Public rehabilitation hospitals keep tendering for gait trainers, and I want us to bid. People relearning to walk need hundreds of steps a session, and therapists can't lift legs by hand for that long. So we need a stationary robot: a treadmill, a body-weight support, and a powered orthosis that moves hips and knees in step with the belt. Plan on 120 a year.

Patients are 1.40 to 2.00 m tall, up to 135 kg, with hips 360 to 480 mm wide. We lift all 135 kg, and take off up to 75 kg while they walk. Belt speed is 0.1 to 3.5 km/h. Hips need 40° forward and 25° back, knees 80°. People arrive from behind, on foot or in a wheelchair, so the orthosis has to be out of the way then. A therapist must still reach the legs during a walk, and a power cut mustn't leave anyone hanging. Handrails adjust by at least 150 mm in height, and one grip takes 675 N down or 200 N sideways. The deck takes 1325 N, the ramp 1000 N in one spot, and the laptop's place 200 N.

Rooms have 3.0 m ceilings. Ready for a walk it gets 3.3 by 2.2 m of floor and may weigh 650 kg. It must come apart for delivery. Supply is 220 V, 50 Hz, 1000 W for a walk, and the tenders ask for IEC 60601-1. Hospital technicians do the repairs, so wearing parts should be standard and reachable with hand tools. We're a metalworking shop with no injection moulds or casting dies, and the small assembly crew can't fit parts by hand.

**Design reasoning**

## What the patient asks of the machine

The heaviest patient pulls 135 × 9.81 = 1324 N on the rope, taken as 1325 N. A passive leg is about 16% of body weight, 22 kg, centred 0.4 m below the hip. Held 30° forward it needs 22 × 9.81 × 0.4 × 0.5 = 43 N m, and the orthosis adds about 10. Stiff muscles call for roughly double that in peaks. If the knee bends 50° in 0.25 s, its peak speed is 50 × (π/2) / 0.25 = 314°/s.

## Four choices that set the layout

| Question | Taken | Set aside, and why |
|---|---|---|
| What holds the rope up | One column behind the patient's right side, boom at 46° to the belt | A two-post gantry: its left post stands where the therapist sits |
| How weight comes off | Two springs, trimmed by a servo | A counterweight: 75 kg more brings 560 kg to 635, and every step must accelerate it |
| Where the joint motors sit | Along the limb, on a ball screw and crank | Motor and gearbox on the joint's axis: the motor alone is 120 mm long, while the covered thigh unit is 103 mm thick |
| How the orthosis clears the belt | A gate that swings 135° | A rearward slide: it blocks the ramp |

## The column and its rope

The rope hangs 840 mm from the uprights' middle, so their feet see 1325 × 0.84 = 1113 N m. Two 100 × 50 × 5 tubes have about 64,000 mm³ of section modulus: 17 MPa. Stiffness sets their size; the boom's end sinks about 4 mm. Four M16 bolts tie the column to the treadmill, which keeps it from tipping, and let the two travel apart.

The rope runs at 44 mm radius on the drum: with about 5.5 kg of spreader and harness that is (1325 + 54) × 0.044 = 61 N m, and pulley friction adds a few. The winch is rated 63 N m and gives 150 at its peak, so the heaviest lift must stay short. The 8 mm rope is rated 15 kN, eleven times the load. Keepers 2 mm off the pulleys' rims hold a slack rope in its grooves.

On its way the rope passes under a moving pulley, which two 2 N/mm springs pull down. Preload stretches them by up to 365 mm: 365 × 4 / 2 = 730 N in the rope. The trim servo adds the rest, including the harness's own weight. Over its ±35 mm the spring pull changes by ±140 N, and the servo gives 700 N. A full lift pulls the carriage onto solid stops.

## Hips and knees: one drive, four times

A 400 W servo turns a 16 × 5 ball screw through a 1:1 toothed belt. At 1.27 N m and 87% efficiency the nut gives 2π × 1.27 × 0.87 / 0.005 = 1390 N. The 60 mm crank's effective lever is 41 to 60 mm over the stroke, so the joint has at least 56 N m continuously. The controller limits it to 110 N m, or 110 / 0.041 = 2.7 kN on the screw. The pin that anchors the drive is a 5 kN load cell, so it also measures the patient's effort. At 5000 rpm the nut moves 417 mm/s, which is 398°/s on the full lever.

The screw can be driven backwards, and the rope holds the patient, so the joints have no brakes. The price is that an unpowered leg sinks; how fast it does so with a patient's leg in it, and whether the drives must damp it, has to be settled before release.

Each leg slips onto two 8 mm dowels, 20 mm apart. One sits in a reamed hole, the other in a slot along their line, so nothing is fitted by hand. With no help from the screws, 110 N m plus about 37 from the leg's weight puts 147 / 0.020 = 7.4 kN on each dowel: 146 MPa in shear.

## Following the pelvis

Two 700 mm links carry the pelvis unit and keep it upright while it rises and falls. The 1500 N gas spring acts 234 mm from the pivot: 1500 × 0.234 / 0.685 = 510 N of lift at the carrier, to be matched to the weighed unit. A screw with right and left threads sets both hips' width from one handwheel.

## Belt and deck

A 750 W servo with 10:1 reduction gives 22 N m at the 80 mm roller, or 550 N of belt pull. A friction of 0.4 under the heaviest patient takes 0.4 × 1325 = 530 N and leaves little for the rollers, so the oiled belt's friction is to be measured; peaks may reach 60 N m. The 25 mm deck rests on six rubber mounts.

## Pieces at 120 machines a year

| Pieces | Material | Process, and what it asks |
|---|---|---|
| Base, column, gate, links | S235 | Sawn tube and laser-cut plate, welded; bosses give threads their length, shims take up scatter |
| Fork plates, cranks, drive heads, slides | 6061-T6 | Milled; inside corners rounded for the cutter |
| Rails, planks, hip arms, leg sleeves and tubes | 6063-T6 | Extruded or sawn; constant sections |
| Trunnion pins, cuff rods | 42CrMo4 | Turned or bent, then hardened |
| Spreader, handrail stems, screen pole | Stainless 304 | Sawn, drilled or slotted |
| Column and leg covers | ABS | Vacuum-formed; 3° draft, open backs |
| Liner corner and nose | PETG | Printed, one of each per machine |
| Deck, shelf | Plywood | Routed |
| Cuff bands, straps | Fabric | Cut, sewn |

Motors, screws, bearings, belts, drives, buckles and harness are bought.

## Power, leads and a dead socket

An isolating transformer feeds the drives, and an insulation monitor watches its output. Either stop button drops the contactors and the torque enable of all eight drives. A held red lever puts the winch on a 24 V battery and lowers the patient without mains.

The orthosis's leads follow the gate and lower link in one 28.5 mm conduit. Loops into and out of each hip cover leave slack for width, swing and length. The one to the thigh is cut 350 mm long between the covers, since its ends stand up to 290 mm apart on a 490 mm thigh swung back; the model draws it shorter.

## Building and repairing it

Column, hoist, panel and gate come first, then the treadmill. The four drives are built on the bench, then the legs, which slip onto their dowels as finished units. The cabinet door opens the electrics, and the back shell comes off for winch, pulleys and springs.

## Check against the brief

| Target | Verdict |
|---|---|
| 135 kg lift | Met for short lifts: about 61 N m plus friction, winch 63 rated and 150 peak; rope 11 times, but perhaps half that at its knot (to be pulled to breaking, and replaced by a spliced eye if it falls short), swivel 11 times, spreader bar at about half its yield |
| 75 kg relief | Met: springs 730 N, servo the rest |
| 1.40 to 2.00 m tall | Met for average proportions: thigh 340 to 490 mm and hip 739 to 1087 mm above the belt. At 2.00 m the thigh needs about 0.245 × 2000 = 490 mm and the hip 0.53 × 2000 = 1060 mm plus the sole, for which 27 mm are left; 470 and 1038 mm would suit only about 1.90 m. At 340 mm the thigh tube ends 30 mm above the knee's axis, and the crank's root reaches 26 mm. The gas spring is 415 mm long between its eyes when fully out, and the link stops ask for 413; one of 410 mm would hold the hip at about 1078 mm. A longer thigh than average finds no room at 2.00 m; how much further the tubes must reach is to be worked out from body measurements |
| Hips 360 to 480 mm | Met between the pads, 319 to 539, but missed at the cuffs: at 480 the thigh cuffs' centres stand 371 mm apart and move in by only about 8 mm each, while straight legs lie at most 480 / 2 = 240 mm apart. The cuff rods must reach at least 60 mm further in, if their bending and the room between the legs allow it; the fit on the widest patients is to be tested |
| 0.1 to 3.5 km/h | Top speed met: 3.5 with the roller at 1400°/s; 0.1 to be tested |
| Joint travel | Met: hip 45° and 30°, knee 90° |
| Entry from behind | Met on foot; missed with a wheelchair, which can tip back or run away on the 16° ramp. One of 1:12 would be 2.1 m long and break the length limit if it stayed, so a loose one must be laid for entry and exit, taken away for the walk, and tested with a wheelchair; how it hooks onto the rear plate in the short one's place, and stays light enough to carry, is to be worked out. The rails stand 606 mm apart, too close for many chairs, so a transfer chair under 600 mm wide comes with each machine |
| Reach to the legs | Met for the left leg: left side open but for the handrail, and the cuffs' middle 342 mm in from the deck's edge. The right leg's lies 562 mm in, behind the left one; reaching it is to be tried, and needs a place on the right if it fails |
| Power cut | Met: battery lowering, 900 mm at 60 mm/s in 15 s, which at 6 A takes 0.025 of its 5 Ah |
| Handrails | 200 mm of travel met; loads to be tested (slotted stem: 497 N m / 3770 mm³ = 132 MPa) |
| Deck 1325 N | Met: about 5 MPa, where plywood bears 20 or more |
| Ramp 1000 N | Met by sum, and to be tested: about 94 MPa in a plank's webs, which its 7 mm tread overhangs by up to 43 mm. Spread over 86 mm, the load gives 1000 × 43 / (86 × 7² / 6) = 61 MPa there, which it bears even where the welds to cheeks and stringer about halve the metal's strength; a 3 mm tread would see 333 MPa, more than 6063-T6 bears |
| Laptop shelf 200 N | Met: about 54 MPa in its arm, of S235's 235 |
| 3.0 m ceiling | Met: 2.70 m |
| 3.3 × 2.2 m | Met: 2.94 × 1.93 m; the open gate reaches about 1.7 m right of the belt's middle |
| 650 kg | Met by estimate: 560 kg |
| Comes apart | Met: four bolts and an earth lead's screw, and the treadmill's other leads unplug at the panel |
| 1000 W | To be tested: about 730 W for a walk; missed with the belt and all four joints at their rated torque, 630 + 450 + 60 + 200 = 1340 W or about 1790 VA. The controller must get a limit on the drives' total power |
| IEC 60601-1 | To be tested; the swivel is bought by its breaking load, 15 kN or 11 times the load, since 5 kN would be 3.6 times, too little for a wearing part that holds a person |
| Repairs | Met for bearings and belts, which are standard and behind screwed covers, though the pressed-in bearings need a puller or press; the belt's slide sheet is bonded, and is changed with the deck, which isn't a standard part, so we must keep spares of the two |

The gap between belt and hood is about 17 mm, and at its right end a finger could reach the drive pulley. So a 3 mm guard plate is welded inside the hood there. It carries on the rail's lip, 4 to 5 mm off the belt, and runs 177 mm in, past the 120 mm that a finger reaches through such a gap (ISO 13857).

The model that follows doesn't have the longer cuff rods, the thigh tubes' further reach, the loose ramp and the transfer chair yet. We can't release it until all four are in.

design.py (build123d, millimetres) builds the pieces and their assembly, and ends with product, the parts list, where each made piece names the folder of its shop programs. Its other words: bodies: what moves as one, the first standing still; joins: how the copies of a body hold; joints: a tree, each at 0 in the pose drawn; stops: copies that meet at the end of a range; loops: pins that close a linkage; couples: gears, screws, belts and cables; springs: their two ends; cables: drawn only; order: each copy with the way it comes from, and how far; show: about six seconds of the product at work; slings: cloth or cord fast to two bodies; carries: the load of its use; yearly: how many are made in a year; spec: the ratings, loads, sizes and flows of such a product; drives: what moves each axis; tools: tool points with their payload. Part 1 of 6:

FILE: design.py
"""Gait training robot: treadmill, weight-support column and a powered orthosis for hips and knees."""
import math
from collections import defaultdict
from contextlib import contextmanager
from functools import cache

from build123d import *


# x points forward along the belt, y to the patient's left; the origin lies on the floor under the rope.

# Treadmill
DECK_HALF, DECK_TOP, SKIRT_Z, SKIRT_T = 452, 198, 35, 3
RAIL_X, RAIL_IN = (-1190, 620), 303
BEAM_X, BEAM_W, BEAM_Z = (-1180, 1125), 50, (27, 127)
BEAM_IN = DECK_HALF - SKIRT_T - BEAM_W
BEAM_Y = BEAM_IN + BEAM_W / 2
CROSS_X, CROSS_W, CROSS_Z = (-1150, -700, -250, 300, 790, 1025), 50, (27, 87)
FOOT_X, MOUNT_X, MOUNT_H = (-1050, 50, 1050), (-900, -150, 500), 25
RAIL_SCREW_X, HOOD_SCREW_X, TRIM_Z, TRIM_T = (-1100, -200, 200, 560), (780, 1090), 56, 7
RAIL_HOLE = 5.8  # ISO 273 coarse, for the long row of M5 screws through trim strip and rail
DUCT_X, DUCT_Z, DUCT_D, DUCT_Y = -500, 95, 25, 362  # cable ways
ROLLER_X, ROLLER_Z, ROLLER_D, ROLLER_HALF = (690, -1110), 138, 80, 320
AXLE_D, BRACKET_T, BRACKET_END, ROLLER_PCD = 25, 25, 45, 66
AXLE_GROUND, AXLE_HALF = AXLE_D - 0.04, BEAM_IN - 2
BELT_W, BELT_T = 600, 2
BOARD_X, BOARD_HALF, BOARD_T, SLIDE_T = (-1055, 625), 440, 25, 1
BELT_MOTOR, BELT_MOTOR_PCD, MOTOR_PLATE_T = (932, 150), 90, 8
BIG_PULLEY_D, SMALL_PULLEY_D = 110.6, 54.6  # HTD 8M, 44 and 22 teeth
HOOD = [(RAIL_X[1] + 1, DECK_TOP + 2), (740, 283, 150), (1143, 283, 60), (1143, SKIRT_Z)]
HOOD_TOP = HOOD[1][1]
REAR_T, REAR_TOP, REAR_SCREW_Y, CAP_WALL = 3, 175, 250, 4
GUARD_SCREW_X, GUARD_SCREW_Y = 16, (-250, 0, 250)
BARRIER_X, BARRIER_Z = 580, 189  # light barrier across the belt
RAMP_Y, RAMP_T, RAMP_ANGLE, PLANK_W, PLANK_T, RAMP_TOP = 416, 5, 16, 150, 22, (-1196, 178)
LUG_X, LUG_Y, LUG_T, LUG_ACCESS, LUG_STUD = (-640, -530, -420, -310), -322, 12, 25, (-475, -305)

# Screen
POLE, POLE_D, POLE_TOP, SLEEVE_D, SLEEVE_Z = (1025, 365), 40, 2160, 65, (335, 787)
POLE_SOCKET_D, POLE_SOCKET_TOP, POLE_SCREW_Z = 50, 323, 305
SCREEN_Z, SCREEN_REACH, SCREEN_YAW, SCREEN_ROLL = 1880, 160, -8, -11
SCREEN_W, SCREEN_H, SCREEN_T, VESA = 195, 315, 16, 75

# Handrails
POST_X, POST_Y, POST_D, POST_OUT, POST_TOP = -342, 498, 55, 120, 826
POST_PATH, POST_R = [(0, 0, BEAM_Z[0]), (0, 0, 280), (0, POST_OUT, 420), (0, POST_OUT, POST_TOP)], 85
SOCKET_D, SOCKET_WALL, SOCKET_TOP, SOCKET_SCREW_Z, LEVER_Z, POST_STOP_Z = 76.1, 10, 232, 212, 755, 790
STEM_D, STEM_Z, RAIL_TRAVEL, RAIL_POSE, TOE_IN = 45, 550, 100, {-1: 20, 1: -10}, 3
STEM_KEY_D, STEM_KEY, KEY_BOSS = 18, (10, 5.5), (25, 12)  # the key's tongue: width, depth
ARM_Z, ARM_W, ARM_H, ARM_X = 1108, 50, 55, (-32, 402)
HOLDER_X, HOLDER_SCREW_X, STOP_X, STOP_LEAD_X = (340, 560), (355, 385), 515, 315
GRIP_PATH, GRIP_R, GRIP_D, GRIP_WALL, GRIP_RISE = [(0, 0, 0), (135, 0, 0), (185, 265, 0)], 80, 25, 4, 22
GRIP_SEAT, GRIP_PIN_X = 50, 15

# Column, in its own frame: x along the boom toward the rope, y across it
BOOM_ANGLE = 46
SHELL_HALF, SHELL_WALL, SHELL_EDGE, SHELL_FOOT, DRAFT, SEAM = 145, 4, 28, 30, 3, 0.15
INNER_U, OUTER_U, HEAD_U, CABINET_U, NOSE_U = -766, -982, -1042, -1243, 205
CABINET_TOP, BOOM_UNDER, BOOM_TOP, THROAT_R = 603, 2521, 2702, 100
SHELL = [(-1190, -70, 40), (INNER_U, -70, 40), (INNER_U, BOOM_UNDER, THROAT_R), (NOSE_U, BOOM_UNDER, 38), (NOSE_U, BOOM_TOP, 140),
         (HEAD_U, BOOM_TOP, 38), (HEAD_U, 2100, 80), (OUTER_U, 2070, 10), (OUTER_U, CABINET_TOP, 5), (CABINET_U, CABINET_TOP, 70), (CABINET_U, 70, 80)]
LINER_T, LINER_BULGE, LINER_END, OPENING_U, OPENING_D = 1.2, 41, 150, (0, -305), 48
LINER = [(117, -3), (72, LINER_BULGE + LINER_T, 16), (-72, LINER_BULGE + LINER_T, 16), (-117, -3)]
UPRIGHT_U, UPRIGHT_V, BOOM_Z, BOOM_END = (-890, -790), (60, 110), (2560, 2660), 90
BASE_Z = (7, BEAM_Z[0])
UPRIGHT_MID = sum(UPRIGHT_U) / 2
SHELL_SCREWS = [(UPRIGHT_MID, z) for z in (200, 700, 1750, 2400)] + [(u, sum(BOOM_Z) / 2) for u in (-550, 40)]
TIE_Z, TIE_U, TIE_T, TIE_SETBACK = (330, 950, 2370), (-560, 66), 10, 10
KNOB, LEVER, SWITCH, INLET = (-815, 1520), (-812, 1425), (-873, 1092), (-936, 92)
SHELF, SHELF_YAW, SHELF_W, SHELF_T, SHELF_Z = (-236, -980), -23, 440, 15, 985
PENDANT, PENDANT_SOCKET = (209, 175), (190, 5)
SHELF_ARM, SHELF_ARM_END, SHELF_PLATE_T, SHELF_SCREWS, SHELF_PITCH, FLANGE_V, FLANGE_T = 30, -640, 5, 170, 52, -146, 8
SHELF_ARM_Z = SHELF_Z - SHELF_PLATE_T - SHELF_ARM / 2
SHELF_BOLTS = [(u, z) for u in (UPRIGHT_MID - SHELF_PITCH / 2, UPRIGHT_MID + SHELF_PITCH / 2) for z in (SHELF_ARM_Z - SHELF_PITCH / 2, SHELF_ARM_Z + SHELF_PITCH / 2)]
PLINTH_END, PLINTH_T, PLINTH_SCREW = -283, 2, (-480, -505)
COLUMN_FEET = [(-1150, -85), (-1130, 85), (-760, -85)]
DOOR_U, DOOR_TOP, DOOR_POST, DOOR_POST_W, JAMB_T = -812, 610, (-1177.5, 109.5), 25, 2  # the cabinet's door, at the back
DOOR_SCREWS, POST_SCREWS = [SHELL_SCREWS[0], (UPRIGHT_MID, 540)], [(DOOR_POST[0], z) for z in (120, 520)]
FAN, VENT, VENT_CUT, FAN_DEPTH = (-1050, 460), (-1000, 170), 125, 50

# Weight support
UNIT_U, UNIT_PLATE_Z, UNIT_PLATE_T, UNIT_BOLT_U = -862, (1160, 1850, 2270), 20, (-14, 22)
SHIM_T, BRIDGE_T, ROD_SEAT = 1, 8, 16.03
ROD_D, ROD_V, CARRIAGE_T, CARRIAGE_Z, COLLAR_W, TRIM_LEAD = 16, 40, 32, (2020, 1548.5), 12, 5
SPRING_U, SPRING_D, SPRING_WIRE, SPRING_COILS, SPRING_FREE, SPRING_LENGTH = 60, 52, 5.5, 46, 345, 385
TRIM_TRAVEL, PRELOAD_TRAVEL, HOIST = (-35, 35), (-325, 0), (-360, 540)
ROPE_D, ROPE_R, SHEAVE_D, SHEAVE_W, SHEAVE_PIN, FORK_H, FORK_GAP = 8, 44, 100, 20, 20, 98, 28
DRUM, DRUM_V, WINCH_V, WINCH_BOLTS = (UNIT_U - 2 * ROPE_R, 2450), (-30, 32), (-100, -35), 70
KEY_W, KEY_TOP = 8, 15.8
SHEAVE_U, SHEAVE_Z, KEEPER_U = (UNIT_U + 2 * ROPE_R, -ROPE_R), sum(BOOM_Z) / 2, 24
ROPE_GAP, KEEPER_D, KEEPER_ANGLE, FORK_PIN_D, FORK_PIN_ANGLE = 2, 10, 35, 6, 25  # what keeps a slack rope in its grooves stands this far off the rims
SPREADER_Z, SPREADER_HALF, SPREADER_T, HOOK_X, BAR_W, BAR_T = 1990, 240, 25, 76, 25, 15
HOOK_DROP, HOOK_STUD, KNOT_TOP, RING_R, FAIRLEAD_Z = 75, 22, 92, 15, BOOM_UNDER - LINER_BULGE - LINER_T - 1
RING_Z = SPREADER_Z - BAR_T - HOOK_DROP + 5.6 - RING_R

# Electrical panel
PANEL_U, PANEL_V, PANEL_T, PANEL_TOP, PANEL_FEET = (-1208, -900), -108, 4, 560, (-1180, -1030)
PANEL = [(PANEL_V - PANEL_T, PANEL_TOP - BASE_Z[1]), (PANEL_V - PANEL_T, 0, 2 * PANEL_T), (PANEL_V + 36, 0)]
ROW_Z = (470, 305, 175)
DEVICES = {"Servo drive": [(-1180 + 50 * k, ROW_Z[0]) for k in range(6)],
           **{name: [(u, ROW_Z[1]) for u in us] for name, us in (("DC drive", (-1188, -1148)), ("Contactor", (-1106, -1062)), ("Safety relay", (-1025,)), ("Power supply", (-974,)), ("Charger", (-920,)))},
           **{name: [(u, ROW_Z[2])] for name, u in (("Mains filter", -1048), ("Breaker", -997), ("Insulation monitor", -955), ("Lowering relay", -918))}}
DEVICE_SIZES = {"Servo drive": (40, 130, 150), "DC drive": (32, 90, 118), "Contactor": (36, 85, 80), "Safety relay": (23, 110, 100), "Power supply": (64, 115, 125), "Charger": (28, 90, 90),
                "Mains filter": (52, 60, 70), "Breaker": (36, 60, 70), "Insulation monitor": (36, 60, 70), "Lowering relay": (28, 50, 60)}
CONTROLLER, CONTROLLER_SIZE = (-1143, ROW_Z[2]), (120, 80)
TRANSFORMER, TRANSFORMER_SIZE, BATTERY, BATTERY_SIZE = (-1092, 27), (190, 108), (-945, 45), (90, 120, 105)
BATTERY_SCREWS = [(BATTERY[0], BATTERY[1] + side * (BATTERY_SIZE[1] / 2 + 6)) for side in (-1, 1)]
EARTH_STUD, FRAME_STUD = (-1010, 95), (-1005, -60)

# Gate and parallelogram
HINGE_U, HINGE_D, GATE_ANGLE, GATE_OFFSET, GATE_OPEN = -1022, 40, 128, 8, 135
SPIGOT_D, GATE_SHIM_T, KNOB_ANGLE, KNOB_STUD, GREASE_ANGLE, PARKED_HIP = 30, 3, 50, 50, 165, -25
HINGE_BRACKET_Z, HINGE_BRACKET_T, KNUCKLE_Z, KNUCKLE_H, KNUCKLE_D = (570, 1375), 15, (690, 1282), 90, 70
LATCH_T, LATCH_X, LATCH_D, LATCH_STROKE, STRIKER_T = 25, 115, 10, 10, 15
GATE_TOP = HINGE_BRACKET_Z[1] + LATCH_T
GATE_TUBE, MAST_X, MAST_W, MAST_Z = 50, -1280, 60, (690, 1495)
STILE_X, TRUNK_U, TRUNK_D = (KNUCKLE_D + GATE_TUBE) / 2, -1086, 28.5
MAST_STUD_Z, LINK_STUD_X, CARRIER_STUD_Z = 960, 350, 920  # earth studs
LINK_REAR, LINK_LENGTH, LINK_GAP, LINK_DROP, LINK_TUBE, LIFT = (-1200, 1450), 700, 365, 12, 50, (-10, 19)
PIVOT_D, CHEEK_T = 16, 8
GAS_FOOT, GAS_HEAD = (-1215, 1175), (300, -50)
HANDLE_X = (490, 600)
CARRIER_X, CARRIER_Z = (-572, -430), (885, 1352)

# Pelvis
PELVIS_Z, PELVIS_HALF, PELVIS_X, PELVIS_ROD, PELVIS_ROD_D, END_T = 1190, 255, -395, 45, 20, 15
SLIDE_Y, SLIDE_W, WIDTH_TRAVEL, WIDTH_LEAD = (85, 135), 46, (-5, 105), 4
PELVIS_BOLTS = [(y, z) for y in (-11, 11) for z in (-22, 22)]
BACK_POST_X, BACK_POST_TOP, BACK_Z, BACK_BAR_Y, BACK_BAR_D, BACK_PAD_X, BACK_TRAVEL = -435, 1503, 1435, -43, 35, -165, 100
HIP_BAR_Y, HIP_BAR_W, HIP_PAD_X, HIP_PAD_TRAVEL, PAD_PLATE_T, CLAMP_HALF = 186, 25, -110, 55, 5, 23
PAD_Z, PAD_BUCKLE_X, BELT_FRONT = 92, 35, (110, 126, 92)  # the belt's buckles
PELVIS_COVER, PELVIS_COVER_T = [(26.5, -65), (26.5, 66.5, 3), (-35, 66.5)], 1.5

# Legs; 1 is the patient's left, -1 the right
HIP, LEG_Y, THIGH, SHANK = (-42, 1036), 268, 345, 330
HIP_POSE, KNEE_POSE = {-1: 0, 1: 15}, {-1: 21, 1: 12}
HIP_RANGE, KNEE_RANGE, THIGH_RANGE, SHANK_RANGE = (-30, 45), (0, 90), (340, 490), (280, 360)
LEG_TUBE, LEG_WALL, TUBE_TOP, THIGH_TUBE_END, SHANK_TUBE_END, TONGUE_SCREWS = 30, 3, 24, 310, 320, (42, 66)
FORK_HALF, PLATE_T, HUB_T, HUB_R, SLEEVE_HALF = 25, 8, 14, 30, 20
THIGH_SLEEVE, KNEE_SCREWS, KNEE_STANDOFFS, THIGH_LOCK = (45, 240), (79, 105, 160, 225), (55, 135), 195
HIP_ARM, HIP_STANDOFFS, HIP_BOLTS, HIP_DOWELS = (247, 376), (110, 200), (341, 365), (-10, 10)
DOWEL_SEAT, DOWEL_SLOT_W, DOWEL_FLOAT = 8.03, 8.05, 0.5  # for the ISO 8734 8 m6 dowels in the hip arm
SHANK_SLEEVE, SHANK_LOCK = (-20, 100), 70
CUFF_Y, CUFF_H, CUFF_T, THIGH_CUFF_Z, UPPER_CUFF_Z = 158, 65, 6, 92, -155
CUFF_D = {"Thigh": 158, "Shank": 118, "Ankle": 92}
CUFF_ROD, CUFF_ROD_R, CUFF_ROD_Y, CUFF_ROD_ACROSS, THIGH_ROD, SHANK_ROD, END_PIN = 12, 24, 8, 225, 170, 140, 6
CLAMP_PITCH, CLAMP_T, CUFF_HOLDER, RIVET_NUT = 26, 19.5, 33, 7
LIFTER_Z, LIFTER_X, LIFTER_T, LIFTER_PITCH, STRAP_Y, TOE_Z = -119, 145, 6, 12, 22, -455
LIFTER_BUCKLE_Z, LIFTER_TIE_Z, LIFTER_OUT, WEBBING_W = LIFTER_Z - 85, LIFTER_Z - 165, 6, 25
LIFTER_BAR = [(-14, 0), (LIFTER_X, 0, 3 * LIFTER_T), (LIFTER_X, CUFF_Y - LEG_TUBE / 2 + 48)]
TOE_BAND, HEEL_BAND = [(-0.5, 25), (-54, 25, 22), (-54, -25, 22), (54, -25, 22), (54, 25, 22), (0.5, 25)], [(0, 57), (-195, 57, 50), (-195, -57, 50), (0, -57)]
TOE_X = (-38, 14)
WEBBING_T, BOW_T, BOW_ANGLE, BAND_ANGLE, BUCKLE_ANGLE = 3, 6, 170, 320, 108
STRAP_W, STRAP_T, STRAP_TAIL, BUCKLE_X, BUCKLE_BASE, CAM_BITE = 60, 2, 30, (-12, 22), 3.2, 0.4
THIGH_COVER = [(-58, -92, 55), (75, -92, 110), (168, 35, 150), (160, 255, 85), (-28, 255, 36), (-58, 130, 200)]  # 13 clear of the hip cover at the hip's stop
HIP_COVER = [(70, -52, 62), (70, 90, 62), (-312, 90, 38), (-312, -55, 110), (-238, -150, 80), (-165, -145, 55), (-106, -52, 40)]
COVER_WALL = 2.6  # what is left of a 4 mm sheet
ENTRY_W, ENTRY_H = 26, 14  # cable entries in the covers' seams: middle, and the way out
HIP_ENTRIES, THIGH_ENTRIES = [((-209, -144.4), (0, -1)), ((68.5, 19), (1, 0))], [((84, 252.3), (0, 1))]
HIP_COVER_HALF, OUTER_COVER, INNER_COVER = (inside + COVER_WALL for inside in (51, 53, 45))

# Joint drive, the same at hips and knees: z toward the parent link, the crank toward x.
CRANK_R, CRANK_HALF, CRANK_GAP, ANCHOR, HIP_LEAD, KNEE_LEAD = 60, 24, 35, (50, 232), -15.5, 45
CRANK_ROOT, CRANK_END, TONGUE_HALF = 16, 14, LEG_TUBE / 2 - LEG_WALL - 0.1
HIP_SCREWS = [(ANCHOR[0] + x, z) for x in (-10, 10) for z in (258, 288)]
SHAFT_D, SHAFT_END, SCREW_D, SCREW_LEAD, SCREW_END = 20, 44.5, 16, 5, -266
ANCHOR_D, ANCHOR_BUSH, ANCHOR_HEAD, ANCHOR_LUG = 12, 14, 6, {"hip": (0, -18), "knee": (-18, 0)}
TRUNNION_HALF, JOURNAL_D, JOURNAL_BUSH, JOURNAL_THREAD = 17, 14, 16, 7
NUT_STOP = 51  # with the washer on the screw's tip it ends the stroke: knee -1 to 92 degrees, hip -31 to 61
HEAD_Z, HEAD_T, HEAD_DEPTH, NIP, CAP_T = -52, 8, 24, 0.2, 3
THRUST_SEAT = 31.98  # N7, for the 7201 bearings
THRUST_Z, YOKE_HALF, YOKE_GAP, YOKE_Z = HEAD_Z + NIP, 23.8, 31.6, (-25, -14)
BELT_CENTRES, PULLEY_D, PULLEY_Z, PULLEY_H, SERVO_PCD = 61.5, 26, -45, 17.5, 70  # HTD 3M, 28 teeth, belt 207-3M
SERVO_LENGTH, SERVO_SHAFT, SCREW_SHAFT, BELT_SHAFT, SHORT_KEY, LONG_KEY = 120, 14, 11, 19, 14, 28
YOKE_SCREWS = [(x, y) for x in (-16.5, 16.5) for y in (-19.8, 19.8)]
JOINT_BOARD, JOINT_BOARD_HOLES, JOINT_PLUG_X, PCB_T = (46, 44), [(-18, -17), (18, 17)], 8, 1.6

LEAD_IN = 0.5  # chamfer on rods and seats

# Metric threads, keys and bearings (bore, outside, width, inner ring)
PITCH = {3: 0.5, 4: 0.7, 5: 0.8, 6: 1, 8: 1.25, 10: 1.5, 12: 1.75, 16: 2, 20: 2.5}
CLEAR = {3: 3.4, 4: 4.5, 5: 5.5, 6: 6.6, 8: 9, 10: 11, 12: 13.5, 16: 17.5}
HEADS = {3: (5.5, 2.5), 4: (7, 3), 5: (8.5, 4), 6: (10, 5), 8: (13, 6), 10: (16, 8), 16: (24, 14)}
BOSSES = {8: (16, 12), 10: (18, 12), 12: (22, 14)}  # threaded bosses for tube walls: outside, length
KEYS = {11: (4, 2.5, 1.8), 14: (5, 3, 2.3), 19: (6, 3.5, 2.8)}  # DIN 6885 by shaft: width, depth in the shaft, depth in the hub
BEARINGS = {6004: (20, 42, 12, 27), 6205: (25, 52, 15, 33.6), 7201: (12, 32, 10, 18.4)}

X, Y, Z = Vector(1, 0, 0), Vector(0, 1, 0), Vector(0, 0, 1)
ADD, CUT = Mode.ADD, Mode.SUBTRACT
SIDES = (-1, 1)


# ---------------------------------------------------------------- sketches and features

def sin(angle):
    return math.sin(math.radians(angle))


def cos(angle):
    return math.cos(math.radians(angle))


def tan(angle):
    return math.tan(math.radians(angle))


def pressed(d):
    """The bore that holds a bought ring or dowel of diameter d (P7)."""
    return round(d - 0.03, 2)


def both(half, middle=0):
    return middle - half, middle + half


def turn(point, angle):
    x, y = point[:2]
    return x * cos(angle) - y * sin(angle), x * sin(angle) + y * cos(angle)


def square(pitch, at=(0, 0), z=0):
    return [(x, y, z) for x in both(pitch / 2, at[0]) for y in both(pitch / 2, at[1])]


def circle4(pcd, at=(0, 0), z=0):
    return square(pcd * sin(45), at, z)


def seat(origin, z=Z, x=None):
    return Location(Plane(origin, x_dir=x, z_dir=z))


def moved_in(corners, inset, closed=True):
    """Corners (x, y, radius) moved to the left of their run by inset; the radii keep their centres."""
    points, out = [Vector(*c[:2]) for c in corners], []
    for k, here in enumerate(points):
        before, after = here - points[k - 1], points[(k + 1) % len(points)] - here
        if not closed:
            before, after = after if k == 0 else before, before if k == len(points) - 1 else after
        a, b = before.normalized(), after.normalized()
        new = here + Z.cross(a + b) * (inset / (1 + a.dot(b)))
        out.append((new.X, new.Y, corners[k][2] - math.copysign(1, a.cross(b).Z) * inset if corners[k][2:] else 0))
    return out


def outline(corners):
    """A sketch through corners (x, y) or (x, y, radius)."""
    with BuildSketch() as sketch:
        Polygon(*[c[:2] for c in corners], align=None)
        for x, y, radius in (c for c in corners if c[2:] and c[2] > 0):
            fillet(sketch.vertices().sort_by_distance((x, y, 0))[0], radius)
    return sketch.sketch


def rect(xs, ys, radius=0):
    with BuildSketch() as sketch:
        with Locations((sum(xs) / 2, sum(ys) / 2)):
            size = abs(xs[1] - xs[0]), abs(ys[1] - ys[0])
            RectangleRounded(*size, radius) if radius else Rectangle(*size)
    return sketch.sketch


def disc(d, at=(0, 0)):
    with BuildSketch() as sketch:
        with Locations(at):
            Circle(d / 2)
    return sketch.sketch


def slot(a, b, width):
    with BuildSketch() as sketch:
        SlotCenterPoint(((a[0] + b[0]) / 2, (a[1] + b[1]) / 2), b, width)
    return sketch.sketch


def hexagon(across):
    with BuildSketch() as sketch:
        RegularPolygon(across / 2, 6, major_radius=False)
    return sketch.sketch


def loop(a, d_a, b, d_b):
    """The outline of a belt round two wheels."""
    run = Vector(*b) - Vector(*a)
    lean, way = math.degrees(math.acos((d_a - d_b) / 2 / run.length)), math.degrees(math.atan2(run.Y, run.X))
    on = lambda centre, d, angle: Vector(*centre) + Vector(*turn((d / 2, 0), way + angle))
    with BuildSketch() as sketch:
        with BuildLine():
            ThreePointArc(on(a, d_a, lean), on(a, d_a, 180), on(a, d_a, -lean))
            Line(on(a, d_a, -lean), on(b, d_b, -lean))
            ThreePointArc(on(b, d_b, -lean), on(b, d_b, 0), on(b, d_b, lean))
            Line(on(b, d_b, lean), on(a, d_a, lean))
        make_face()
    return sketch.sketch


def strip(path, thickness):
    """The section of a bent sheet that lies to the left of path."""
    return outline([*path, *moved_in(path, thickness, closed=False)[::-1]])


def prism(sketch, axis, span, mode=ADD):
    """A sketch drawn in (y, z), (x, z) or (x, y), extruded along axis from one end of span to the other."""
    plane = Plane.YZ if axis is X else Plane.XZ if axis is Y else Plane.XY
    extrude(Pos(axis * min(span)) * (plane * sketch), abs(span[1] - span[0]), dir=axis, mode=mode)


def block(xs, ys, zs, radius=0, mode=ADD):
    prism(rect(xs, ys, radius), Z, zs, mode)


def box_tube(us, vs, wall, axis, span, radius=None):
    radius = 2 * wall if radius is None else radius
    prism(rect(us, vs, radius), axis, span)
    prism(rect((us[0] + wall, us[1] - wall), (vs[0] + wall, vs[1] - wall), radius - wall), axis, span, CUT)


def round_tube(d, bore, span, axis=Z):
    prism(disc(d), axis, span)
    if bore:
        prism(disc(bore), axis, span, CUT)


def turned(profile, mode=ADD):
    """A body of revolution about z, from corners (radius, z)."""
    revolve(Plane.XZ * outline(profile), Axis.Z, mode=mode)


def bent(path, radius, d, bore=0):
    with BuildLine() as line:
        FilletPolyline(*path, radius=radius)
    with BuildSketch(Plane(path[0], z_dir=Vector(path[1]) - Vector(path[0]))) as section:
        Circle(d / 2)
        if bore:
            Circle(bore / 2, mode=CUT)
    sweep(section.sketch, line.wire())


def pegs(d, length, points, way=Z, mode=ADD):
    with Locations(*[seat(p, way) for p in points]):
        Cylinder(d / 2, length, align=(Align.CENTER, Align.CENTER, Align.MIN), mode=mode)


def holes(d, depth, points, way=Z):
    pegs(d, depth, points, way, CUT)


def tapped(d, depth, points, way=Z):
    """Blind threads, with the tap drill's run-out below them."""
    holes(d, depth, points, way)
    holes(round(d - PITCH[d], 1), depth + 3 * PITCH[d], points, way)


def sunk(d, depth, points, way=Z, clear=None):
    """Holes for ISO 10642 countersunk screws."""
    holes(clear or CLEAR[d], depth, points, way)
    with Locations(*[seat(p, way) for p in points]):
        Cone(1.12 * d, d / 2, 0.62 * d, align=(Align.CENTER, Align.CENTER, Align.MIN), mode=CUT)


def lead_in(part, points, d, size=LEAD_IN):
    """Chamfers on the circular edges of diameter d about points."""
    rims = [e for e in part.edges().filter_by(GeomType.CIRCLE) if abs(2 * e.radius - d) < 0.001]
    chamfer([e for e in rims if any((e.arc_center - Vector(p)).length < 0.01 for p in points)], size)


def tray(corners, depth, edge, wall=0, below=0):
    """The solid of a vacuum-formed shell from its rim at z = 0 upward; with wall, the room inside it."""
    with BuildPart() as part:
        for z in (-below, depth - wall):
            with BuildSketch(Plane.XY.offset(z)):
                add(outline(moved_in(corners, wall / cos(DRAFT) + z * tan(DRAFT))))
        loft(ruled=True)
        fillet(part.edges().group_by(Axis.Z)[-1], edge - wall)
    return part.part


def blended(radius, *sketches):
    """The union of sketches, its inside corners rounded for the end mill."""
    with BuildSketch() as sketch:
        for each in sketches:
            add(each)
        face = sketch.face()
        hollow = lambda corner: sum(face.is_inside(Vector(corner) + Vector(*turn((0.2, 0), a))) for a in range(5, 360, 10)) > 19
        fillet([corner for corner in sketch.vertices() if hollow(corner)], radius)
    return sketch.sketch


def mirrored(shape, about=Plane.XY):
    with BuildPart() as part:
        mirror(shape, about)
    return part.part


def plain_tube(d, bore, length):
    with BuildPart() as part:
        round_tube(d, bore, (0, length))
    return part.part


def chamfered_rod(d, length):
    with BuildPart() as part:
        round_tube(d, 0, (0, length))
        chamfer(part.edges().filter_by(GeomType.CIRCLE), LEAD_IN)
    return part.part


# ---------------------------------------------------------------- treadmill

def make_base_beam():
    half, height = BEAM_W / 2, BEAM_Z[1] - BEAM_Z[0]
    with BuildPart() as part:
        box_tube(both(half), (0, height), 5, X, BEAM_X)
        holes(BOSSES[8][0], 5, [(x, 0, height) for x in MOUNT_X], -Z)
        holes(BOSSES[12][0], 5, [(x, 0, 0) for x in FOOT_X])
        holes(5, BEAM_W, [(x, -half, TRIM_Z - BEAM_Z[0]) for x in RAIL_SCREW_X + HOOD_SCREW_X], Y)
        holes(DUCT_D, BEAM_W, [(x, -half, DUCT_Z - BEAM_Z[0]) for x in (DUCT_X, POST_X)], Y)
    return part.part


def make_cross_tube():
    half, height = CROSS_W / 2, CROSS_Z[1] - CROSS_Z[0]
    with BuildPart() as part:
        box_tube(both(half), (0, height), 4, Y, both(BEAM_IN))
        holes(DUCT_D, CROSS_W, [(-half, y, height / 2) for y in both(DUCT_Y)], X)
    return part.part


def boss(d):
    """Welded into a tube's wall and dressed, to give a thread its length."""
    outside, length = BOSSES[d]
    return plain_tube(outside, d, length)


def make_boss_m8():
    return boss(8)


def make_boss_m10():
    return boss(10)


def make_boss_m12():
    return boss(12)


def make_motor_pan():
    """Closes the belt drive from below."""
    with BuildPart() as part:
        block((CROSS_X[3] - CROSS_W / 2 - 10, HOOD[3][0] - 5), both(BEAM_IN + 8), (-1.5, 0), 10)
    return part.part


def make_foot_lug():
    with BuildPart() as part:
        block((CROSS_X[1] + CROSS_W / 2 + 8, CROSS_X[2] - CROSS_W / 2 - 8), (-BEAM_IN - LUG_Y, 30), (0, LUG_T))
        holes(CLEAR[16], LUG_T, [(x, 0, 0) for x in LUG_X])
        holes(4, LUG_T, [(LUG_STUD[0], LUG_STUD[1] - LUG_Y, 0)])
    return part.part


def make_axle_bracket():
    with BuildPart() as part:
        prism(rect((-BRACKET_END, 30), (-45, 34), 6), Y, both(BRACKET_T / 2))
        prism(slot((-10, 0), (50, 0), AXLE_D + 0.4), Y, both(BRACKET_T / 2), CUT)
        holes(CLEAR[8], 30, [(-BRACKET_END, 0, 0)], X)
    return part.part


def make_motor_plate():
    with BuildPart() as part:
        left, right, foot = CROSS_X[4] - 15 - BELT_MOTOR[0], CROSS_X[5] + 15 - BELT_MOTOR[0], CROSS_Z[1] - BELT_MOTOR[1]
        prism(outline([(left, foot), (right, foot), (right, foot + 20, 8), (50, 55, 15), (-50, 55, 15), (left, foot + 20, 8)]), Z, (0, MOTOR_PLATE_T))
        holes(70.4, MOTOR_PLATE_T, [(0, 0, 0)])  # 80 mm servo flange: pilot 70, bolt circle 90
        holes(CLEAR[6], MOTOR_PLATE_T, circle4(BELT_MOTOR_PCD))
    return part.part


def make_post_plate():
    with BuildPart() as part:
        block(both(50), (BEAM_IN + 10 - POST_Y, 42), BASE_Z, 20)
    return part.part


def make_post_socket():
    with BuildPart() as part:
        round_tube(SOCKET_D, SOCKET_D - 2 * SOCKET_WALL, (BEAM_Z[0], SOCKET_TOP))
        holes(16, SOCKET_D / 2, [(0, -SOCKET_D / 2, DUCT_Z)], Y)
        for way in (X, Y):
            holes(8, SOCKET_D / 2, [way * (SOCKET_D / 2) + Z * SOCKET_SCREW_Z], -way)
    return part.part


def make_pole_socket():
    r = POLE_SOCKET_D / 2
    with BuildPart() as part:
        round_tube(POLE_SOCKET_D, POLE_D + 1, (0, POLE_SOCKET_TOP - CROSS_Z[1]))
        holes(16, r, [(-r, 0, 70)], X)
        for way in (X, Y):
            holes(5, r, [way * r + Z * (POLE_SCREW_Z - CROSS_Z[1])], -way)
    return part.part


def make_roller_tube():
    return plain_tube(ROLLER_D, ROLLER_D - 8, 2 * ROLLER_HALF - 40)


def make_roller_hub():
    _, outside, width, _ = BEARINGS[6205]
    seat_r = pressed(outside) / 2
    with BuildPart() as part:
        turned([(seat_r + 0.5, 0), (ROLLER_D / 2 - 1, 0), (ROLLER_D / 2, -1), (ROLLER_D / 2, -20), (35.9, -20), (35.9, -31), (34.9, -32),
                (22, -32), (22, -width), (seat_r, -width), (seat_r, -0.5)])
        tapped(5, 12, circle4(ROLLER_PCD), -Z)
    return part.part


def make_roller_axle():
    with BuildPart() as part:
        round_tube(AXLE_GROUND, 0, both(AXLE_HALF))
        chamfer(part.edges().filter_by(GeomType.CIRCLE), LEAD_IN)
        holes(8, AXLE_D, [(-AXLE_D / 2, 0, z) for z in both(BEAM_IN - BRACKET_T / 2)], X)
    return part.part


def make_axle_spacer():
    return plain_tube(32, AXLE_D + 1, BEAM_IN - BRACKET_T - ROLLER_HALF - 0.5)


def make_deck():
    with BuildPart() as part:
        block(BOARD_X, both(BOARD_HALF), (0, BOARD_T), 10)
        sunk(8, BOARD_T, [(x, y, BOARD_T) for x in MOUNT_X for y in both(BEAM_Y)], -Z)
        holes(LUG_ACCESS, BOARD_T, [(x, LUG_Y, BOARD_T) for x in LUG_X], -Z)
    return part.part


def make_slide_sheet():
    """The belt's wear face, bonded to the deck and wetted with silicone oil."""
    with BuildPart() as part:
        block(BOARD_X, both(BELT_W / 2 + 5), (0, SLIDE_T), 10)
    return part.part


def side_rail(side):
    path = [(0, SKIRT_Z), (0, DECK_TOP, 10), (RAIL_IN - DECK_HALF, DECK_TOP, 4), (RAIL_IN - DECK_HALF, DECK_TOP - 14)]
    with BuildPart() as part:
        prism(strip(path, SKIRT_T), X, RAIL_X)
        holes(RAIL_HOLE, SKIRT_T, [(x, 0, TRIM_Z) for x in RAIL_SCREW_X], -Y)
        holes(5, SKIRT_T, [(BARRIER_X, RAIL_IN - DECK_HALF, BARRIER_Z)], Y)
        holes(DUCT_D, SKIRT_T, [(x, 0, DUCT_Z) for x in ((POST_X,) if side > 0 else (POST_X, DUCT_X))], -Y)
        if side < 0:
            holes(LUG_ACCESS, SKIRT_T, [(x, -LUG_Y - DECK_HALF, DECK_TOP) for x in LUG_X], -Z)  # over the column's bolts
    return part.part if side > 0 else mirrored(part.part, Plane.XZ)


def make_left_rail():
    return side_rail(1)


def make_right_rail():
    return side_rail(-1)


def trim_bead(span, screws, clear=None):
    with BuildPart() as part:
        prism(outline([(0, -13), (TRIM_T, -9, 4), (TRIM_T, 9, 4), (0, 13)]), X, span)
        sunk(5, TRIM_T, [(x, TRIM_T, 0) for x in screws], -Y, clear)
    return part.part


def make_trim_strip():
    return trim_bead(RAIL_X, RAIL_SCREW_X, RAIL_HOLE)


def make_hood_trim():
    return trim_bead((HOOD[0][0], HOOD[3][0]), HOOD_SCREW_X)


def make_hood_top():
    with BuildPart() as part:
        prism(strip(HOOD[::-1], SKIRT_T), Y, both(DECK_HALF - SKIRT_T))
        holes(POLE_SOCKET_D + 4, SKIRT_T, [(*POLE, HOOD_TOP)], -Z)
    return part.part


def make_pulley_guard():
    """Carries on the right rail's lip inside the hood, and keeps fingers off the drive pulley."""
    corner, edge = moved_in(HOOD[::-1], SKIRT_T, closed=False)[2:]
    (x, z), low, end, span = (ROLLER_X[0], ROLLER_Z), DECK_TOP - 14, 800, (-RAIL_IN - SKIRT_T, -RAIL_IN)
    with BuildPart() as part:
        prism(outline([edge, corner, (end, corner[1]), (end, z), (x, z), (x, low), (edge[0], low)]), Y, span)
        prism(disc(ROLLER_D + 14, (x, z)), Y, span, CUT)
    return part.part


def hood_side():
    with BuildPart() as part:
        prism(outline([*HOOD, (HOOD[0][0], SKIRT_Z)]), Y, (-SKIRT_T, 0))
        holes(CLEAR[5], SKIRT_T, [(x, 0, TRIM_Z) for x in HOOD_SCREW_X], -Y)
    return part.part


def make_left_hood_side():
    return hood_side()


def make_right_hood_side():
    return mirrored(hood_side(), Plane.XZ)


def make_rear_plate():
    top, step = REAR_TOP, RAIL_IN - 1
    half = [(DECK_HALF, SKIRT_Z), (DECK_HALF, DECK_TOP, 10), (step, DECK_TOP, 4), (step, top)]
    with BuildPart() as part:
        prism(outline(half + [(-c[0], *c[1:]) for c in half[::-1]]), X, (-REAR_T, 0))
        holes(CLEAR[8], REAR_T, [(0, y, sum(CROSS_Z) / 2) for y in both(REAR_SCREW_Y)], -X)
        holes(16, REAR_T, [(0, y, ROLLER_Z) for y in both(BEAM_IN - BRACKET_T / 2)], -X)  # for the belt's tension bolts
        for y in both(RAMP_Y + RAMP_T / 2):
            prism(rect(both(RAMP_T / 2 + 1, y), (145, 183)), X, (-REAR_T, 0), CUT)
    return part.part


def make_guard_ledge():
    with BuildPart() as part:
        block((0, 30), both(RAIL_IN - 4), (-5, 0))
        holes(5, 5, [(GUARD_SCREW_X, y, 0) for y in GUARD_SCREW_Y], -Z)
    return part.part


def make_roller_guard():
    """Set 5 off the belt, where this runs down round the rear roller."""
    with BuildPart() as part:
        block((2, 51), both(RAIL_IN - 2), (0, REAR_T), 3)
        for y in GUARD_SCREW_Y:
            prism(slot((GUARD_SCREW_X - 4, y), (GUARD_SCREW_X + 10, y), CLEAR[5]), Z, (0, REAR_T), CUT)
    return part.part


def make_rear_boss():
    return plain_tube(22, 8, CROSS_X[0] - CROSS_W / 2 - RAIL_X[0])


def cap_solid(wall=0, below=0):
    """A wedge that slopes down toward +x; with wall, the room inside it."""
    length, half, height, slope = 295, 73, 24, 18
    with BuildPart() as part:
        for z in (-below, height - wall):
            inset = wall / cos(DRAFT) + z * tan(DRAFT)
            with BuildSketch(Plane.XY.offset(z)):
                add(rect((inset, length - z / tan(slope) - wall / sin(slope)), both(half - inset)))
        loft(ruled=True)
        fillet([edge for edge in part.edges() if edge.center().Z > 0.1 - below], 13 - wall)
    return part.part


def make_rear_cap():
    with BuildPart() as part:
        add(cap_solid(0, 20))
        add(cap_solid(CAP_WALL, 21), mode=CUT)
        split(bisect_by=Plane.XY)
    return part.part


def make_ramp_cheek():
    face = RAIL_X[0] - REAR_T
    with BuildPart() as part:
        prism(outline([(-1800, 0), (-1740, 0), (face, SKIRT_Z), (face, 145), (face + 4, 145), (face + 4, 135), (face + 18, 135, 3), (face + 18, 168, 5),
                       (face, 168), (face, 200, 5), (-1730, 72, 40), (-1800, 8)]), Y, both(RAMP_T / 2))
    return part.part


def make_ramp_stringer():
    """Stands on the floor under the middle of the planks."""
    low, high = [Vector(*RAMP_TOP) + Vector(*turn((along, -PLANK_T), RAMP_ANGLE)) for along in (40 - 4 * PLANK_W, -20)]
    with BuildPart() as part:
        prism(outline([(low.X, 0), (high.X, 0), (high.X, high.Y), (low.X, low.Y)]), Y, both(RAMP_T / 2))
    return part.part


def make_ramp_plank():
    ribs = [(x + dx, z) for x in range(15, PLANK_W, 15) for dx, z in ((-3, -2), (-2, 0), (2, 0), (3, -2))]
    webs = [(x + dx, z) for x in (PLANK_W - 30, 45) for dx, z in ((2, -9), (2, -PLANK_T), (-2, -PLANK_T), (-2, -9))]
    with BuildPart() as part:
        prism(outline([*ribs, (PLANK_W, -2), (PLANK_W, -9), *webs, (0, -9), (0, -2)]), Y, both(RAMP_Y))
    return part.part


# ---------------------------------------------------------------- screen pole and handrails

def make_pole():
    with BuildPart() as part:
        round_tube(POLE_D, POLE_D - 4, (0, POLE_TOP - CROSS_Z[1] - 3))
        holes(16, POLE_D / 2, [(-POLE_D / 2, 0, z) for z in (70, SCREEN_Z - 70 - CROSS_Z[1])], X)
    return part.part


def make_pole_foot():
    top, bore, skirt, seat_r = 62, POLE_D / 2 + 0.25, POLE_SOCKET_D / 2 + 0.5, SLEEVE_D / 2 + 0.2
    step, floor_z = POLE_SOCKET_TOP + 1 - HOOD_TOP, SLEEVE_Z[0] - HOOD_TOP
    with BuildPart() as part:
        turned([(skirt, 0), (57, 0), (57, 30, 4), (38, top), (seat_r, top), (seat_r, floor_z), (bore, floor_z), (bore, step), (skirt, step)])
    return part.part


def make_pole_sleeve():
    with BuildPart() as part:
        round_tube(SLEEVE_D, POLE_D + 1, (0, SLEEVE_Z[1] - SLEEVE_Z[0]))
        holes(8, SLEEVE_D / 2, [(0, SLEEVE_D / 2, 400)], -Y)
    return part.part


def make_screen_clamp():
    with BuildPart() as part:
        prism(loop((0, 0), 62, (-30, 0), 36), Z, both(28))
        block((-60, -44), both(30), both(28), mode=CUT)
        holes(POLE_D + 0.2, 56, [(0, 0, -28)])
        tapped(10, 15, [(-44, 0, 0)], X)
        holes(6, 20, [(31, 0, 0)], -X)
    return part.part


def make_rail_post():
    with BuildPart() as part:
        bent(POST_PATH, POST_R, POST_D, STEM_D + 1)
        holes(16, POST_D / 2, [(0, -POST_D / 2, DUCT_Z)], Y)
        holes(8.2, POST_D / 2, [(0, 0, SOCKET_SCREW_Z)], X)
        holes(BOSSES[10][0], POST_D / 2, [(0, POST_OUT, LEVER_Z)], Y)
        holes(KEY_BOSS[0], POST_D / 2, [(0, POST_OUT, POST_STOP_Z)], -Y)
    return part.part


def make_post_foot():
    step, top = SOCKET_TOP + 1 - DECK_TOP, 46
    with BuildPart() as part:
        turned([(SOCKET_D / 2 + 0.3, 0), (55, 0), (55, 24, 4), (36, top), (POST_D / 2 + 0.5, top), (POST_D / 2 + 0.5, step), (SOCKET_D / 2 + 0.3, step)])
        for way in (X, Y):
            holes(8.5, 30, [way * 55 + Z * (SOCKET_SCREW_Z - DECK_TOP)], -way)
    return part.part


def make_key_boss():
    with BuildPart() as part:
        round_tube(KEY_BOSS[0], pressed(STEM_KEY_D), (0, KEY_BOSS[1]))
    return part.part


def make_stem_key():
    """Its flats lie on the whole wall of the stem's slot, and keep the handrail from swinging. The thread is for drawing it out."""
    (width, depth), r, length = STEM_KEY, STEM_KEY_D / 2, KEY_BOSS[1]
    with BuildPart() as part:
        turned([(0, -depth), (r - LEAD_IN, -depth), (r - LEAD_IN, 0), (r, LEAD_IN), (r, length - LEAD_IN), (r - LEAD_IN, length), (0, length)])
        for side in SIDES:
            block(both(r), (side * width / 2, side * r), (-depth, 0), mode=CUT)
        tapped(6, 7, [(0, 0, length)], -Z)
    return part.part


def make_rail_stem():
    with BuildPart() as part:
        round_tube(STEM_D, STEM_D - 8, (0, ARM_Z - ARM_H / 2 - STEM_Z))
        prism(rect(both(STEM_KEY[0] / 2 + 0.05), both(RAIL_TRAVEL + STEM_KEY_D / 2 - LEAD_IN, POST_STOP_Z - STEM_Z), 2.05), Y, (-STEM_D, 0), CUT)
    return part.part


def make_rail_arm():
    with BuildPart() as part:
        box_tube(both(ARM_W / 2), both(ARM_H / 2), 4, X, ARM_X, 5)
        holes(16, 4, [(0, 0, -ARM_H / 2)])
        holes(16, 4, [(STOP_LEAD_X, 0, ARM_H / 2)], -Z)
        holes(CLEAR[8], 4, [(x, 0, -ARM_H / 2) for x in HOLDER_SCREW_X])
    return part.part


def make_grip_holder():
    bottom = 4 - ARM_H / 2
    with BuildPart() as part:
        prism(rect(both(20), (bottom, bottom + 45), 4), X, HOLDER_X)
        holes(GRIP_D, GRIP_SEAT, [(HOLDER_X[1], 0, 0)], -X)
        with Locations(seat((HOLDER_X[1] - GRIP_SEAT, 0, 0), -X)):
            Cone(GRIP_D / 2, 0, 0.3 * GRIP_D, align=(Align.CENTER, Align.CENTER, Align.MIN), mode=CUT)
        holes(8, 20, [(HOLDER_X[1] - 22, 0, bottom)])
        holes(pressed(10), 40, [(HOLDER_X[1] - GRIP_SEAT + GRIP_PIN_X, -20, 0)], Y)
        tapped(8, 14, [(x, 0, bottom) for x in HOLDER_SCREW_X])
        tapped(4, 8, [(x, 0, bottom + 45) for x in both(20, STOP_X)], -Z)
    return part.part


def grip_tube(side):
    """Its cross pin lies level when the grip rises toward the belt."""
    across = Vector(0, cos(GRIP_RISE), side * sin(GRIP_RISE))
    with BuildPart() as part:
        bent(GRIP_PATH, GRIP_R, GRIP_D, GRIP_D - 2 * GRIP_WALL)
        holes(10, 2 * GRIP_D, [X * GRIP_PIN_X - across * GRIP_D], across)
    return part.part


def make_left_grip_tube():
    return grip_tube(1)


def make_right_grip_tube():
    return grip_tube(-1)


# ---------------------------------------------------------------- column

def in_column(point):
    return turn(point, -BOOM_ANGLE)


def make_base_plate():
    with BuildPart() as part:
        prism(outline([(-1190, -122, 20), (-690, -122, 40), (-640, -139, 40), (-556, -139, 10), (*in_column((-290, -285)), 20), (*in_column((-680, -285)), 20),
                       (-800, 122, 10), (-1190, 122, 6)]), Z, BASE_Z)
        thick = BASE_Z[1] - BASE_Z[0]
        holes(16, thick, [(*in_column((x, LUG_Y)), BASE_Z[1]) for x in LUG_X], -Z)
        holes(12, thick, [(*spot, BASE_Z[1]) for spot in COLUMN_FEET], -Z)
        holes(8, thick, [(*TRANSFORMER, BASE_Z[1])], -Z)
        holes(6, thick, [(u, PANEL_V + 24, BASE_Z[1]) for u in PANEL_FEET], -Z)
        tapped(4, 10, [(*spot, BASE_Z[1]) for spot in (FRAME_STUD, *BATTERY_SCREWS)], -Z)
        holes(5, thick, [(*in_column(PLINTH_SCREW), BASE_Z[1])], -Z)
    return part.part


def make_upright():
    half = (UPRIGHT_V[1] - UPRIGHT_V[0]) / 2
    with BuildPart() as part:
        box_tube(UPRIGHT_U, both(half), 5, Z, (BASE_Z[1], BOOM_Z[0]))
        holes(5, 2 * half, [(u, -half, z) for u, z in SHELL_SCREWS[:4] + DOOR_SCREWS[1:]], Y)
        holes(CLEAR[8], 2 * half, [(UNIT_U + u, -half, z + UNIT_PLATE_T / 2) for u in UNIT_BOLT_U for z in UNIT_PLATE_Z], Y)
    return part.part

def make_boom_tube():
    half = (UPRIGHT_V[1] - UPRIGHT_V[0]) / 2
    with BuildPart() as part:
        box_tube(both(half), BOOM_Z, 5, X, (UPRIGHT_U[0], BOOM_END))
        holes(5, 2 * half, [(u, -half, z) for u, z in SHELL_SCREWS[4:] + [(SHEAVE_U[1] + KEEPER_U, SHEAVE_Z)]], Y)
        holes(SHEAVE_PIN + 0.25, 2 * half, [(u, -half, SHEAVE_Z) for u in SHEAVE_U], Y)
        holes(KEEPER_D, 2 * half, [(u, -half, z) for u, z in KEEPERS], Y)
    return part.part


def make_tie():
    with BuildPart() as part:
        block(both(20), both(UPRIGHT_V[0]), (0, TIE_T))
        holes(5, TIE_T, [(0, 0, 0)])
    return part.part


def hinge_bracket(thick, nose):
    """Passes round the spring unit."""
    back, near, (v0, v1) = UPRIGHT_U[0] - HINGE_U, OUTER_U + 10 - HINGE_U, (UPRIGHT_V[0] + 8, UPRIGHT_V[1] - 8)
    half = [(0, 30), (near, 30), (near, v1, 12), (back, v1), (back, v0), (near + 19, v0, 8)]
    prism(outline(half + [(c[0], -c[1], *c[2:]) for c in half[::-1]]), Z, (0, thick))
    prism(nose, Z, (0, thick))


def make_hinge_bracket():
    with BuildPart() as part:
        hinge_bracket(HINGE_BRACKET_T, rect((-30, 15), both(30), 10))
        holes(SPIGOT_D + 0.3, HINGE_BRACKET_T, [(0, 0, 0)])
        holes(CLEAR[8], 30, [(-30, 0, HINGE_BRACKET_T / 2)], X)
    return part.part


def make_latch_bracket():
    """Its two ears stop the gate, shut and open; the long one carries the plunger."""
    swing, (shut, far), (x0, x1), side = GATE_ANGLE - BOOM_ANGLE, both(GATE_TUBE / 2, GATE_OFFSET), both(19, LATCH_X), GATE_OFFSET + 19
    with BuildPart() as part:
        hinge_bracket(LATCH_T, disc(KNUCKLE_D - 6))
        prism(Rot(0, 0, swing) * outline([(0, shut), (25, shut - 20), (x1, shut - 10, 25), (x1, side, 15), (x0, side, 15), (x0, shut, 4)]), Z, (0, LATCH_T))
        prism(Rot(0, 0, swing + GATE_OPEN) * outline([(0, 0), (25, 15), (25, far), (70, far), (70, far + 22, 5), (10, far + 22, 12), (-10, 20)]), Z, (0, LATCH_T))
        holes(HINGE_D + 0.3, LATCH_T, [(0, 0, 0)])
        holes(8, KNUCKLE_D / 2, [(0, 0, LATCH_T / 2)], Vector(*turn((0, 1), swing)))
        holes(20, LATCH_T, [(*turn((LATCH_X, GATE_OFFSET), swing), 0)])
    return part.part


def make_winch_plate():
    with BuildPart() as part:
        prism(outline([(-55, -60, 10), (UPRIGHT_U[0] - DRUM[0], -90), (UPRIGHT_U[0] - DRUM[0], 90), (-55, 60, 10)]), Z, (0, 10))
        holes(CLEAR[8], 10, square(WINCH_BOLTS))
    return part.part


SHELL_NOTCHES = [  # cut from the rim: (along the boom), (height), depth
    *[(both(15, INNER_U), both(8, z), 8) for z in TIE_Z[1:]], *[(both(8, u), both(15, BOOM_UNDER), 8) for u in TIE_U],
    *[(both(20, u), both(15, BOOM_UNDER), 20) for u in OPENING_U], (both(15, OUTER_U), (HINGE_BRACKET_Z[1] - 2, GATE_TOP + 2), 38)]
FRONT_NOTCHES = [*SHELL_NOTCHES, (both(15, INNER_U), both(8, TIE_Z[0]), 8), (both(15, INNER_U), (70, 120), 30),
                 (both(32, HINGE_U), both(15, CABINET_TOP), 32), (both(16, TRUNK_U), both(15, CABINET_TOP), 16)]
DOOR_NOTCHES = [((TRUNK_U - 16, OUTER_U + 15), (CABINET_TOP - 15, DOOR_TOP + 15), 32)]
BACK_SHELL = [(OUTER_U, DOOR_TOP - 90, 40), (INNER_U, DOOR_TOP - 90, 40), *SHELL[2:8]]
DOOR = [*SHELL[:2], (INNER_U, DOOR_TOP + 90, 40), (OUTER_U, DOOR_TOP + 90, 40), *SHELL[8:]]
JAMB = [(DOOR_U - JAMB_T, SHELL_HALF - SHELL_WALL - 0.5), (DOOR_U - JAMB_T, UPRIGHT_V[1], 2 * JAMB_T), (INNER_U - 5, UPRIGHT_V[1])]


def on_shell(points):
    return [(*p, SHELL_HALF) for p in points]


def column_shell(corners, us, zs, notches, screws):
    """A formed tray, trimmed to us and zs."""
    add(tray(corners, SHELL_HALF, SHELL_EDGE))
    add(tray(corners, SHELL_HALF, SHELL_EDGE, SHELL_WALL, 1), mode=CUT)
    block(us, zs, (SEAM, SHELL_HALF + 1), mode=Mode.INTERSECT)
    for xs, ys, depth in notches:
        block(xs, ys, (-1, depth), mode=CUT)
    sunk(5, SHELL_WALL, on_shell(screws), -Z)


def make_front_shell():
    with BuildPart() as part:
        column_shell(SHELL, (CABINET_U - 1, NOSE_U + 1), (SHELL_FOOT, BOOM_TOP + 1), FRONT_NOTCHES, SHELL_SCREWS)
        holes(16.5, SHELL_WALL, on_shell([KNOB, LEVER, SWITCH, (UPRIGHT_MID, SHELF_ARM_Z)]), -Z)
        holes(24, SHELL_WALL, on_shell([INLET]), -Z)
        holes(CLEAR[3], SHELL_WALL, on_shell([(u, INLET[1]) for u in both(19, INLET[0])]), -Z)
        holes(22, SHELL_WALL, on_shell(SHELF_BOLTS), -Z)
    return part.part


def make_back_shell():
    """Ends above the treadmill, so that it comes off for the winch, the sheaves and the spring unit."""
    with BuildPart() as part:
        column_shell(BACK_SHELL, (CABINET_U - 1, NOSE_U + 1), (DOOR_TOP + 1, BOOM_TOP + 1), SHELL_NOTCHES, SHELL_SCREWS[1:])
    return mirrored(part.part)


def make_cabinet_door():
    """Comes off rearward, along the treadmill's side."""
    with BuildPart() as part:
        column_shell(DOOR, (CABINET_U - 1, DOOR_U), (SHELL_FOOT, DOOR_TOP), DOOR_NOTCHES, DOOR_SCREWS + POST_SCREWS)
        for u, z in (FAN, VENT):
            block(both(VENT_CUT / 2, u), both(VENT_CUT / 2, z), (SHELL_HALF - SHELL_WALL - 1, SHELL_HALF + 1), 6, CUT)
    return mirrored(part.part)


def make_door_post():
    half = DOOR_POST_W / 2
    with BuildPart() as part:
        box_tube(both(half), both(half), 3, Z, (BASE_Z[1], POST_SCREWS[1][1] + 15))
        holes(5, 3, [(0, half, z) for _, z in POST_SCREWS], -Y)
    return part.part


def make_door_jamb():
    """Closes the corner between door, upright and liner."""
    with BuildPart() as part:
        prism(strip(JAMB, JAMB_T), Z, (SHELL_FOOT, DOOR_TOP))
    return part.part


def liner_section(inside=0, thickness=LINER_T):
    """Across the liner: (y, height above the shells' rim); inside moves it in from its outer face."""
    return strip(moved_in(LINER, inside, closed=False) if inside else LINER, thickness)


def make_column_liner():
    with BuildPart() as part:
        prism(liner_section(), X, (DECK_TOP + 4, BOOM_UNDER - THROAT_R))
        holes(CLEAR[5], 5, [(z, 0, LINER_BULGE) for z in TIE_Z])
    return part.part


def make_boom_liner():
    with BuildPart() as part:
        prism(liner_section(), X, (INNER_U + THROAT_R, LINER_END))
        holes(CLEAR[5], 5, [(u, 0, LINER_BULGE) for u in TIE_U])
        holes(OPENING_D, 5, [(u, 0, LINER_BULGE) for u in OPENING_U])
    return part.part


def make_liner_corner():
    bend = Axis((0, 0, THROAT_R), Y)
    with BuildPart() as part:
        revolve(Plane.YZ * liner_section(0, 3.6), bend, 90)
        prism(liner_section(LINER_T, 2.4), X, (0, 12))
        extrude((Plane.YZ * liner_section(LINER_T, 2.4)).rotate(bend, 90), 12, dir=Z)
    return part.part


def make_liner_nose():
    top, length = LINER_BULGE + LINER_T, 46
    with BuildPart() as part:
        prism(outline([*LINER, (0, 0.5)]), X, (0, length))
        prism(outline([(4, top + 1), (length, 3), (length, top + 1)]), Y, both(120), CUT)
        prism(outline([*moved_in(LINER, LINER_T, closed=False), (0, 0.5)]), X, (-12, 0))
    return part.part


def make_rope_bush():
    """A fairlead; its skirt snaps behind the liner."""
    neck, catch, throat = OPENING_D / 2 - 0.1, -LINER_T - 0.1, ROPE_D / 2 + 0.75
    with BuildPart() as part:
        turned([(neck - 2, -8), (neck - 0.4, -8), (neck + 0.5, catch - 1), (neck + 0.5, catch), (neck, catch), (neck, 0), (33, 0), (33, 3), (30, 6), (10, 6), (throat, 1.5), (throat, 0), (neck - 2, 0)])
    return part.part


PLINTH = [(INNER_U - 21, -SHELL_HALF), (*in_column((PLINTH_END, (PLINTH_END * sin(BOOM_ANGLE) - SHELL_HALF) / cos(BOOM_ANGLE))), 30), in_column((PLINTH_END, -DECK_HALF - 8))]


def make_plinth_wall():
    with BuildPart() as part:
        prism(strip(PLINTH, PLINTH_T), Z, (SHELL_FOOT, DECK_TOP - PLINTH_T))
    return part.part


def make_plinth_top():
    """Covers the outrigger between column and treadmill."""
    start, edge = INNER_U + 1, -DECK_HALF - 0.5
    with BuildPart() as part:
        prism(outline([*PLINTH[:2], in_column((PLINTH_END, edge)), (start, (edge - start * sin(BOOM_ANGLE)) / cos(BOOM_ANGLE)), (start, 20 - SHELL_HALF)]), Z, (DECK_TOP - PLINTH_T, DECK_TOP))
        holes(SOCKET_D + 1, PLINTH_T, [(*in_column((POST_X, -POST_Y)), DECK_TOP)], -Z)
        holes(CLEAR[5], PLINTH_T, [(*in_column(PLINTH_SCREW), DECK_TOP)], -Z)
    return part.part


def make_shelf_boss():
    """Reaches through the shell, so that the shelf stands on steel."""
    length = -FLANGE_V - UPRIGHT_V[1]
    with BuildPart() as part:
        round_tube(20, 0, (0, length))
        tapped(8, 22, [(0, 0, length)], -Z)
    return part.part


def make_shelf_flange():
    with BuildPart() as part:
        block(both(SHELF_PITCH / 2 + 14), both(SHELF_PITCH / 2 + 14), (0, FLANGE_T), 10)
        holes(CLEAR[8], FLANGE_T, square(SHELF_PITCH))
        holes(16, FLANGE_T, [(0, 0, 0)])
    return part.part
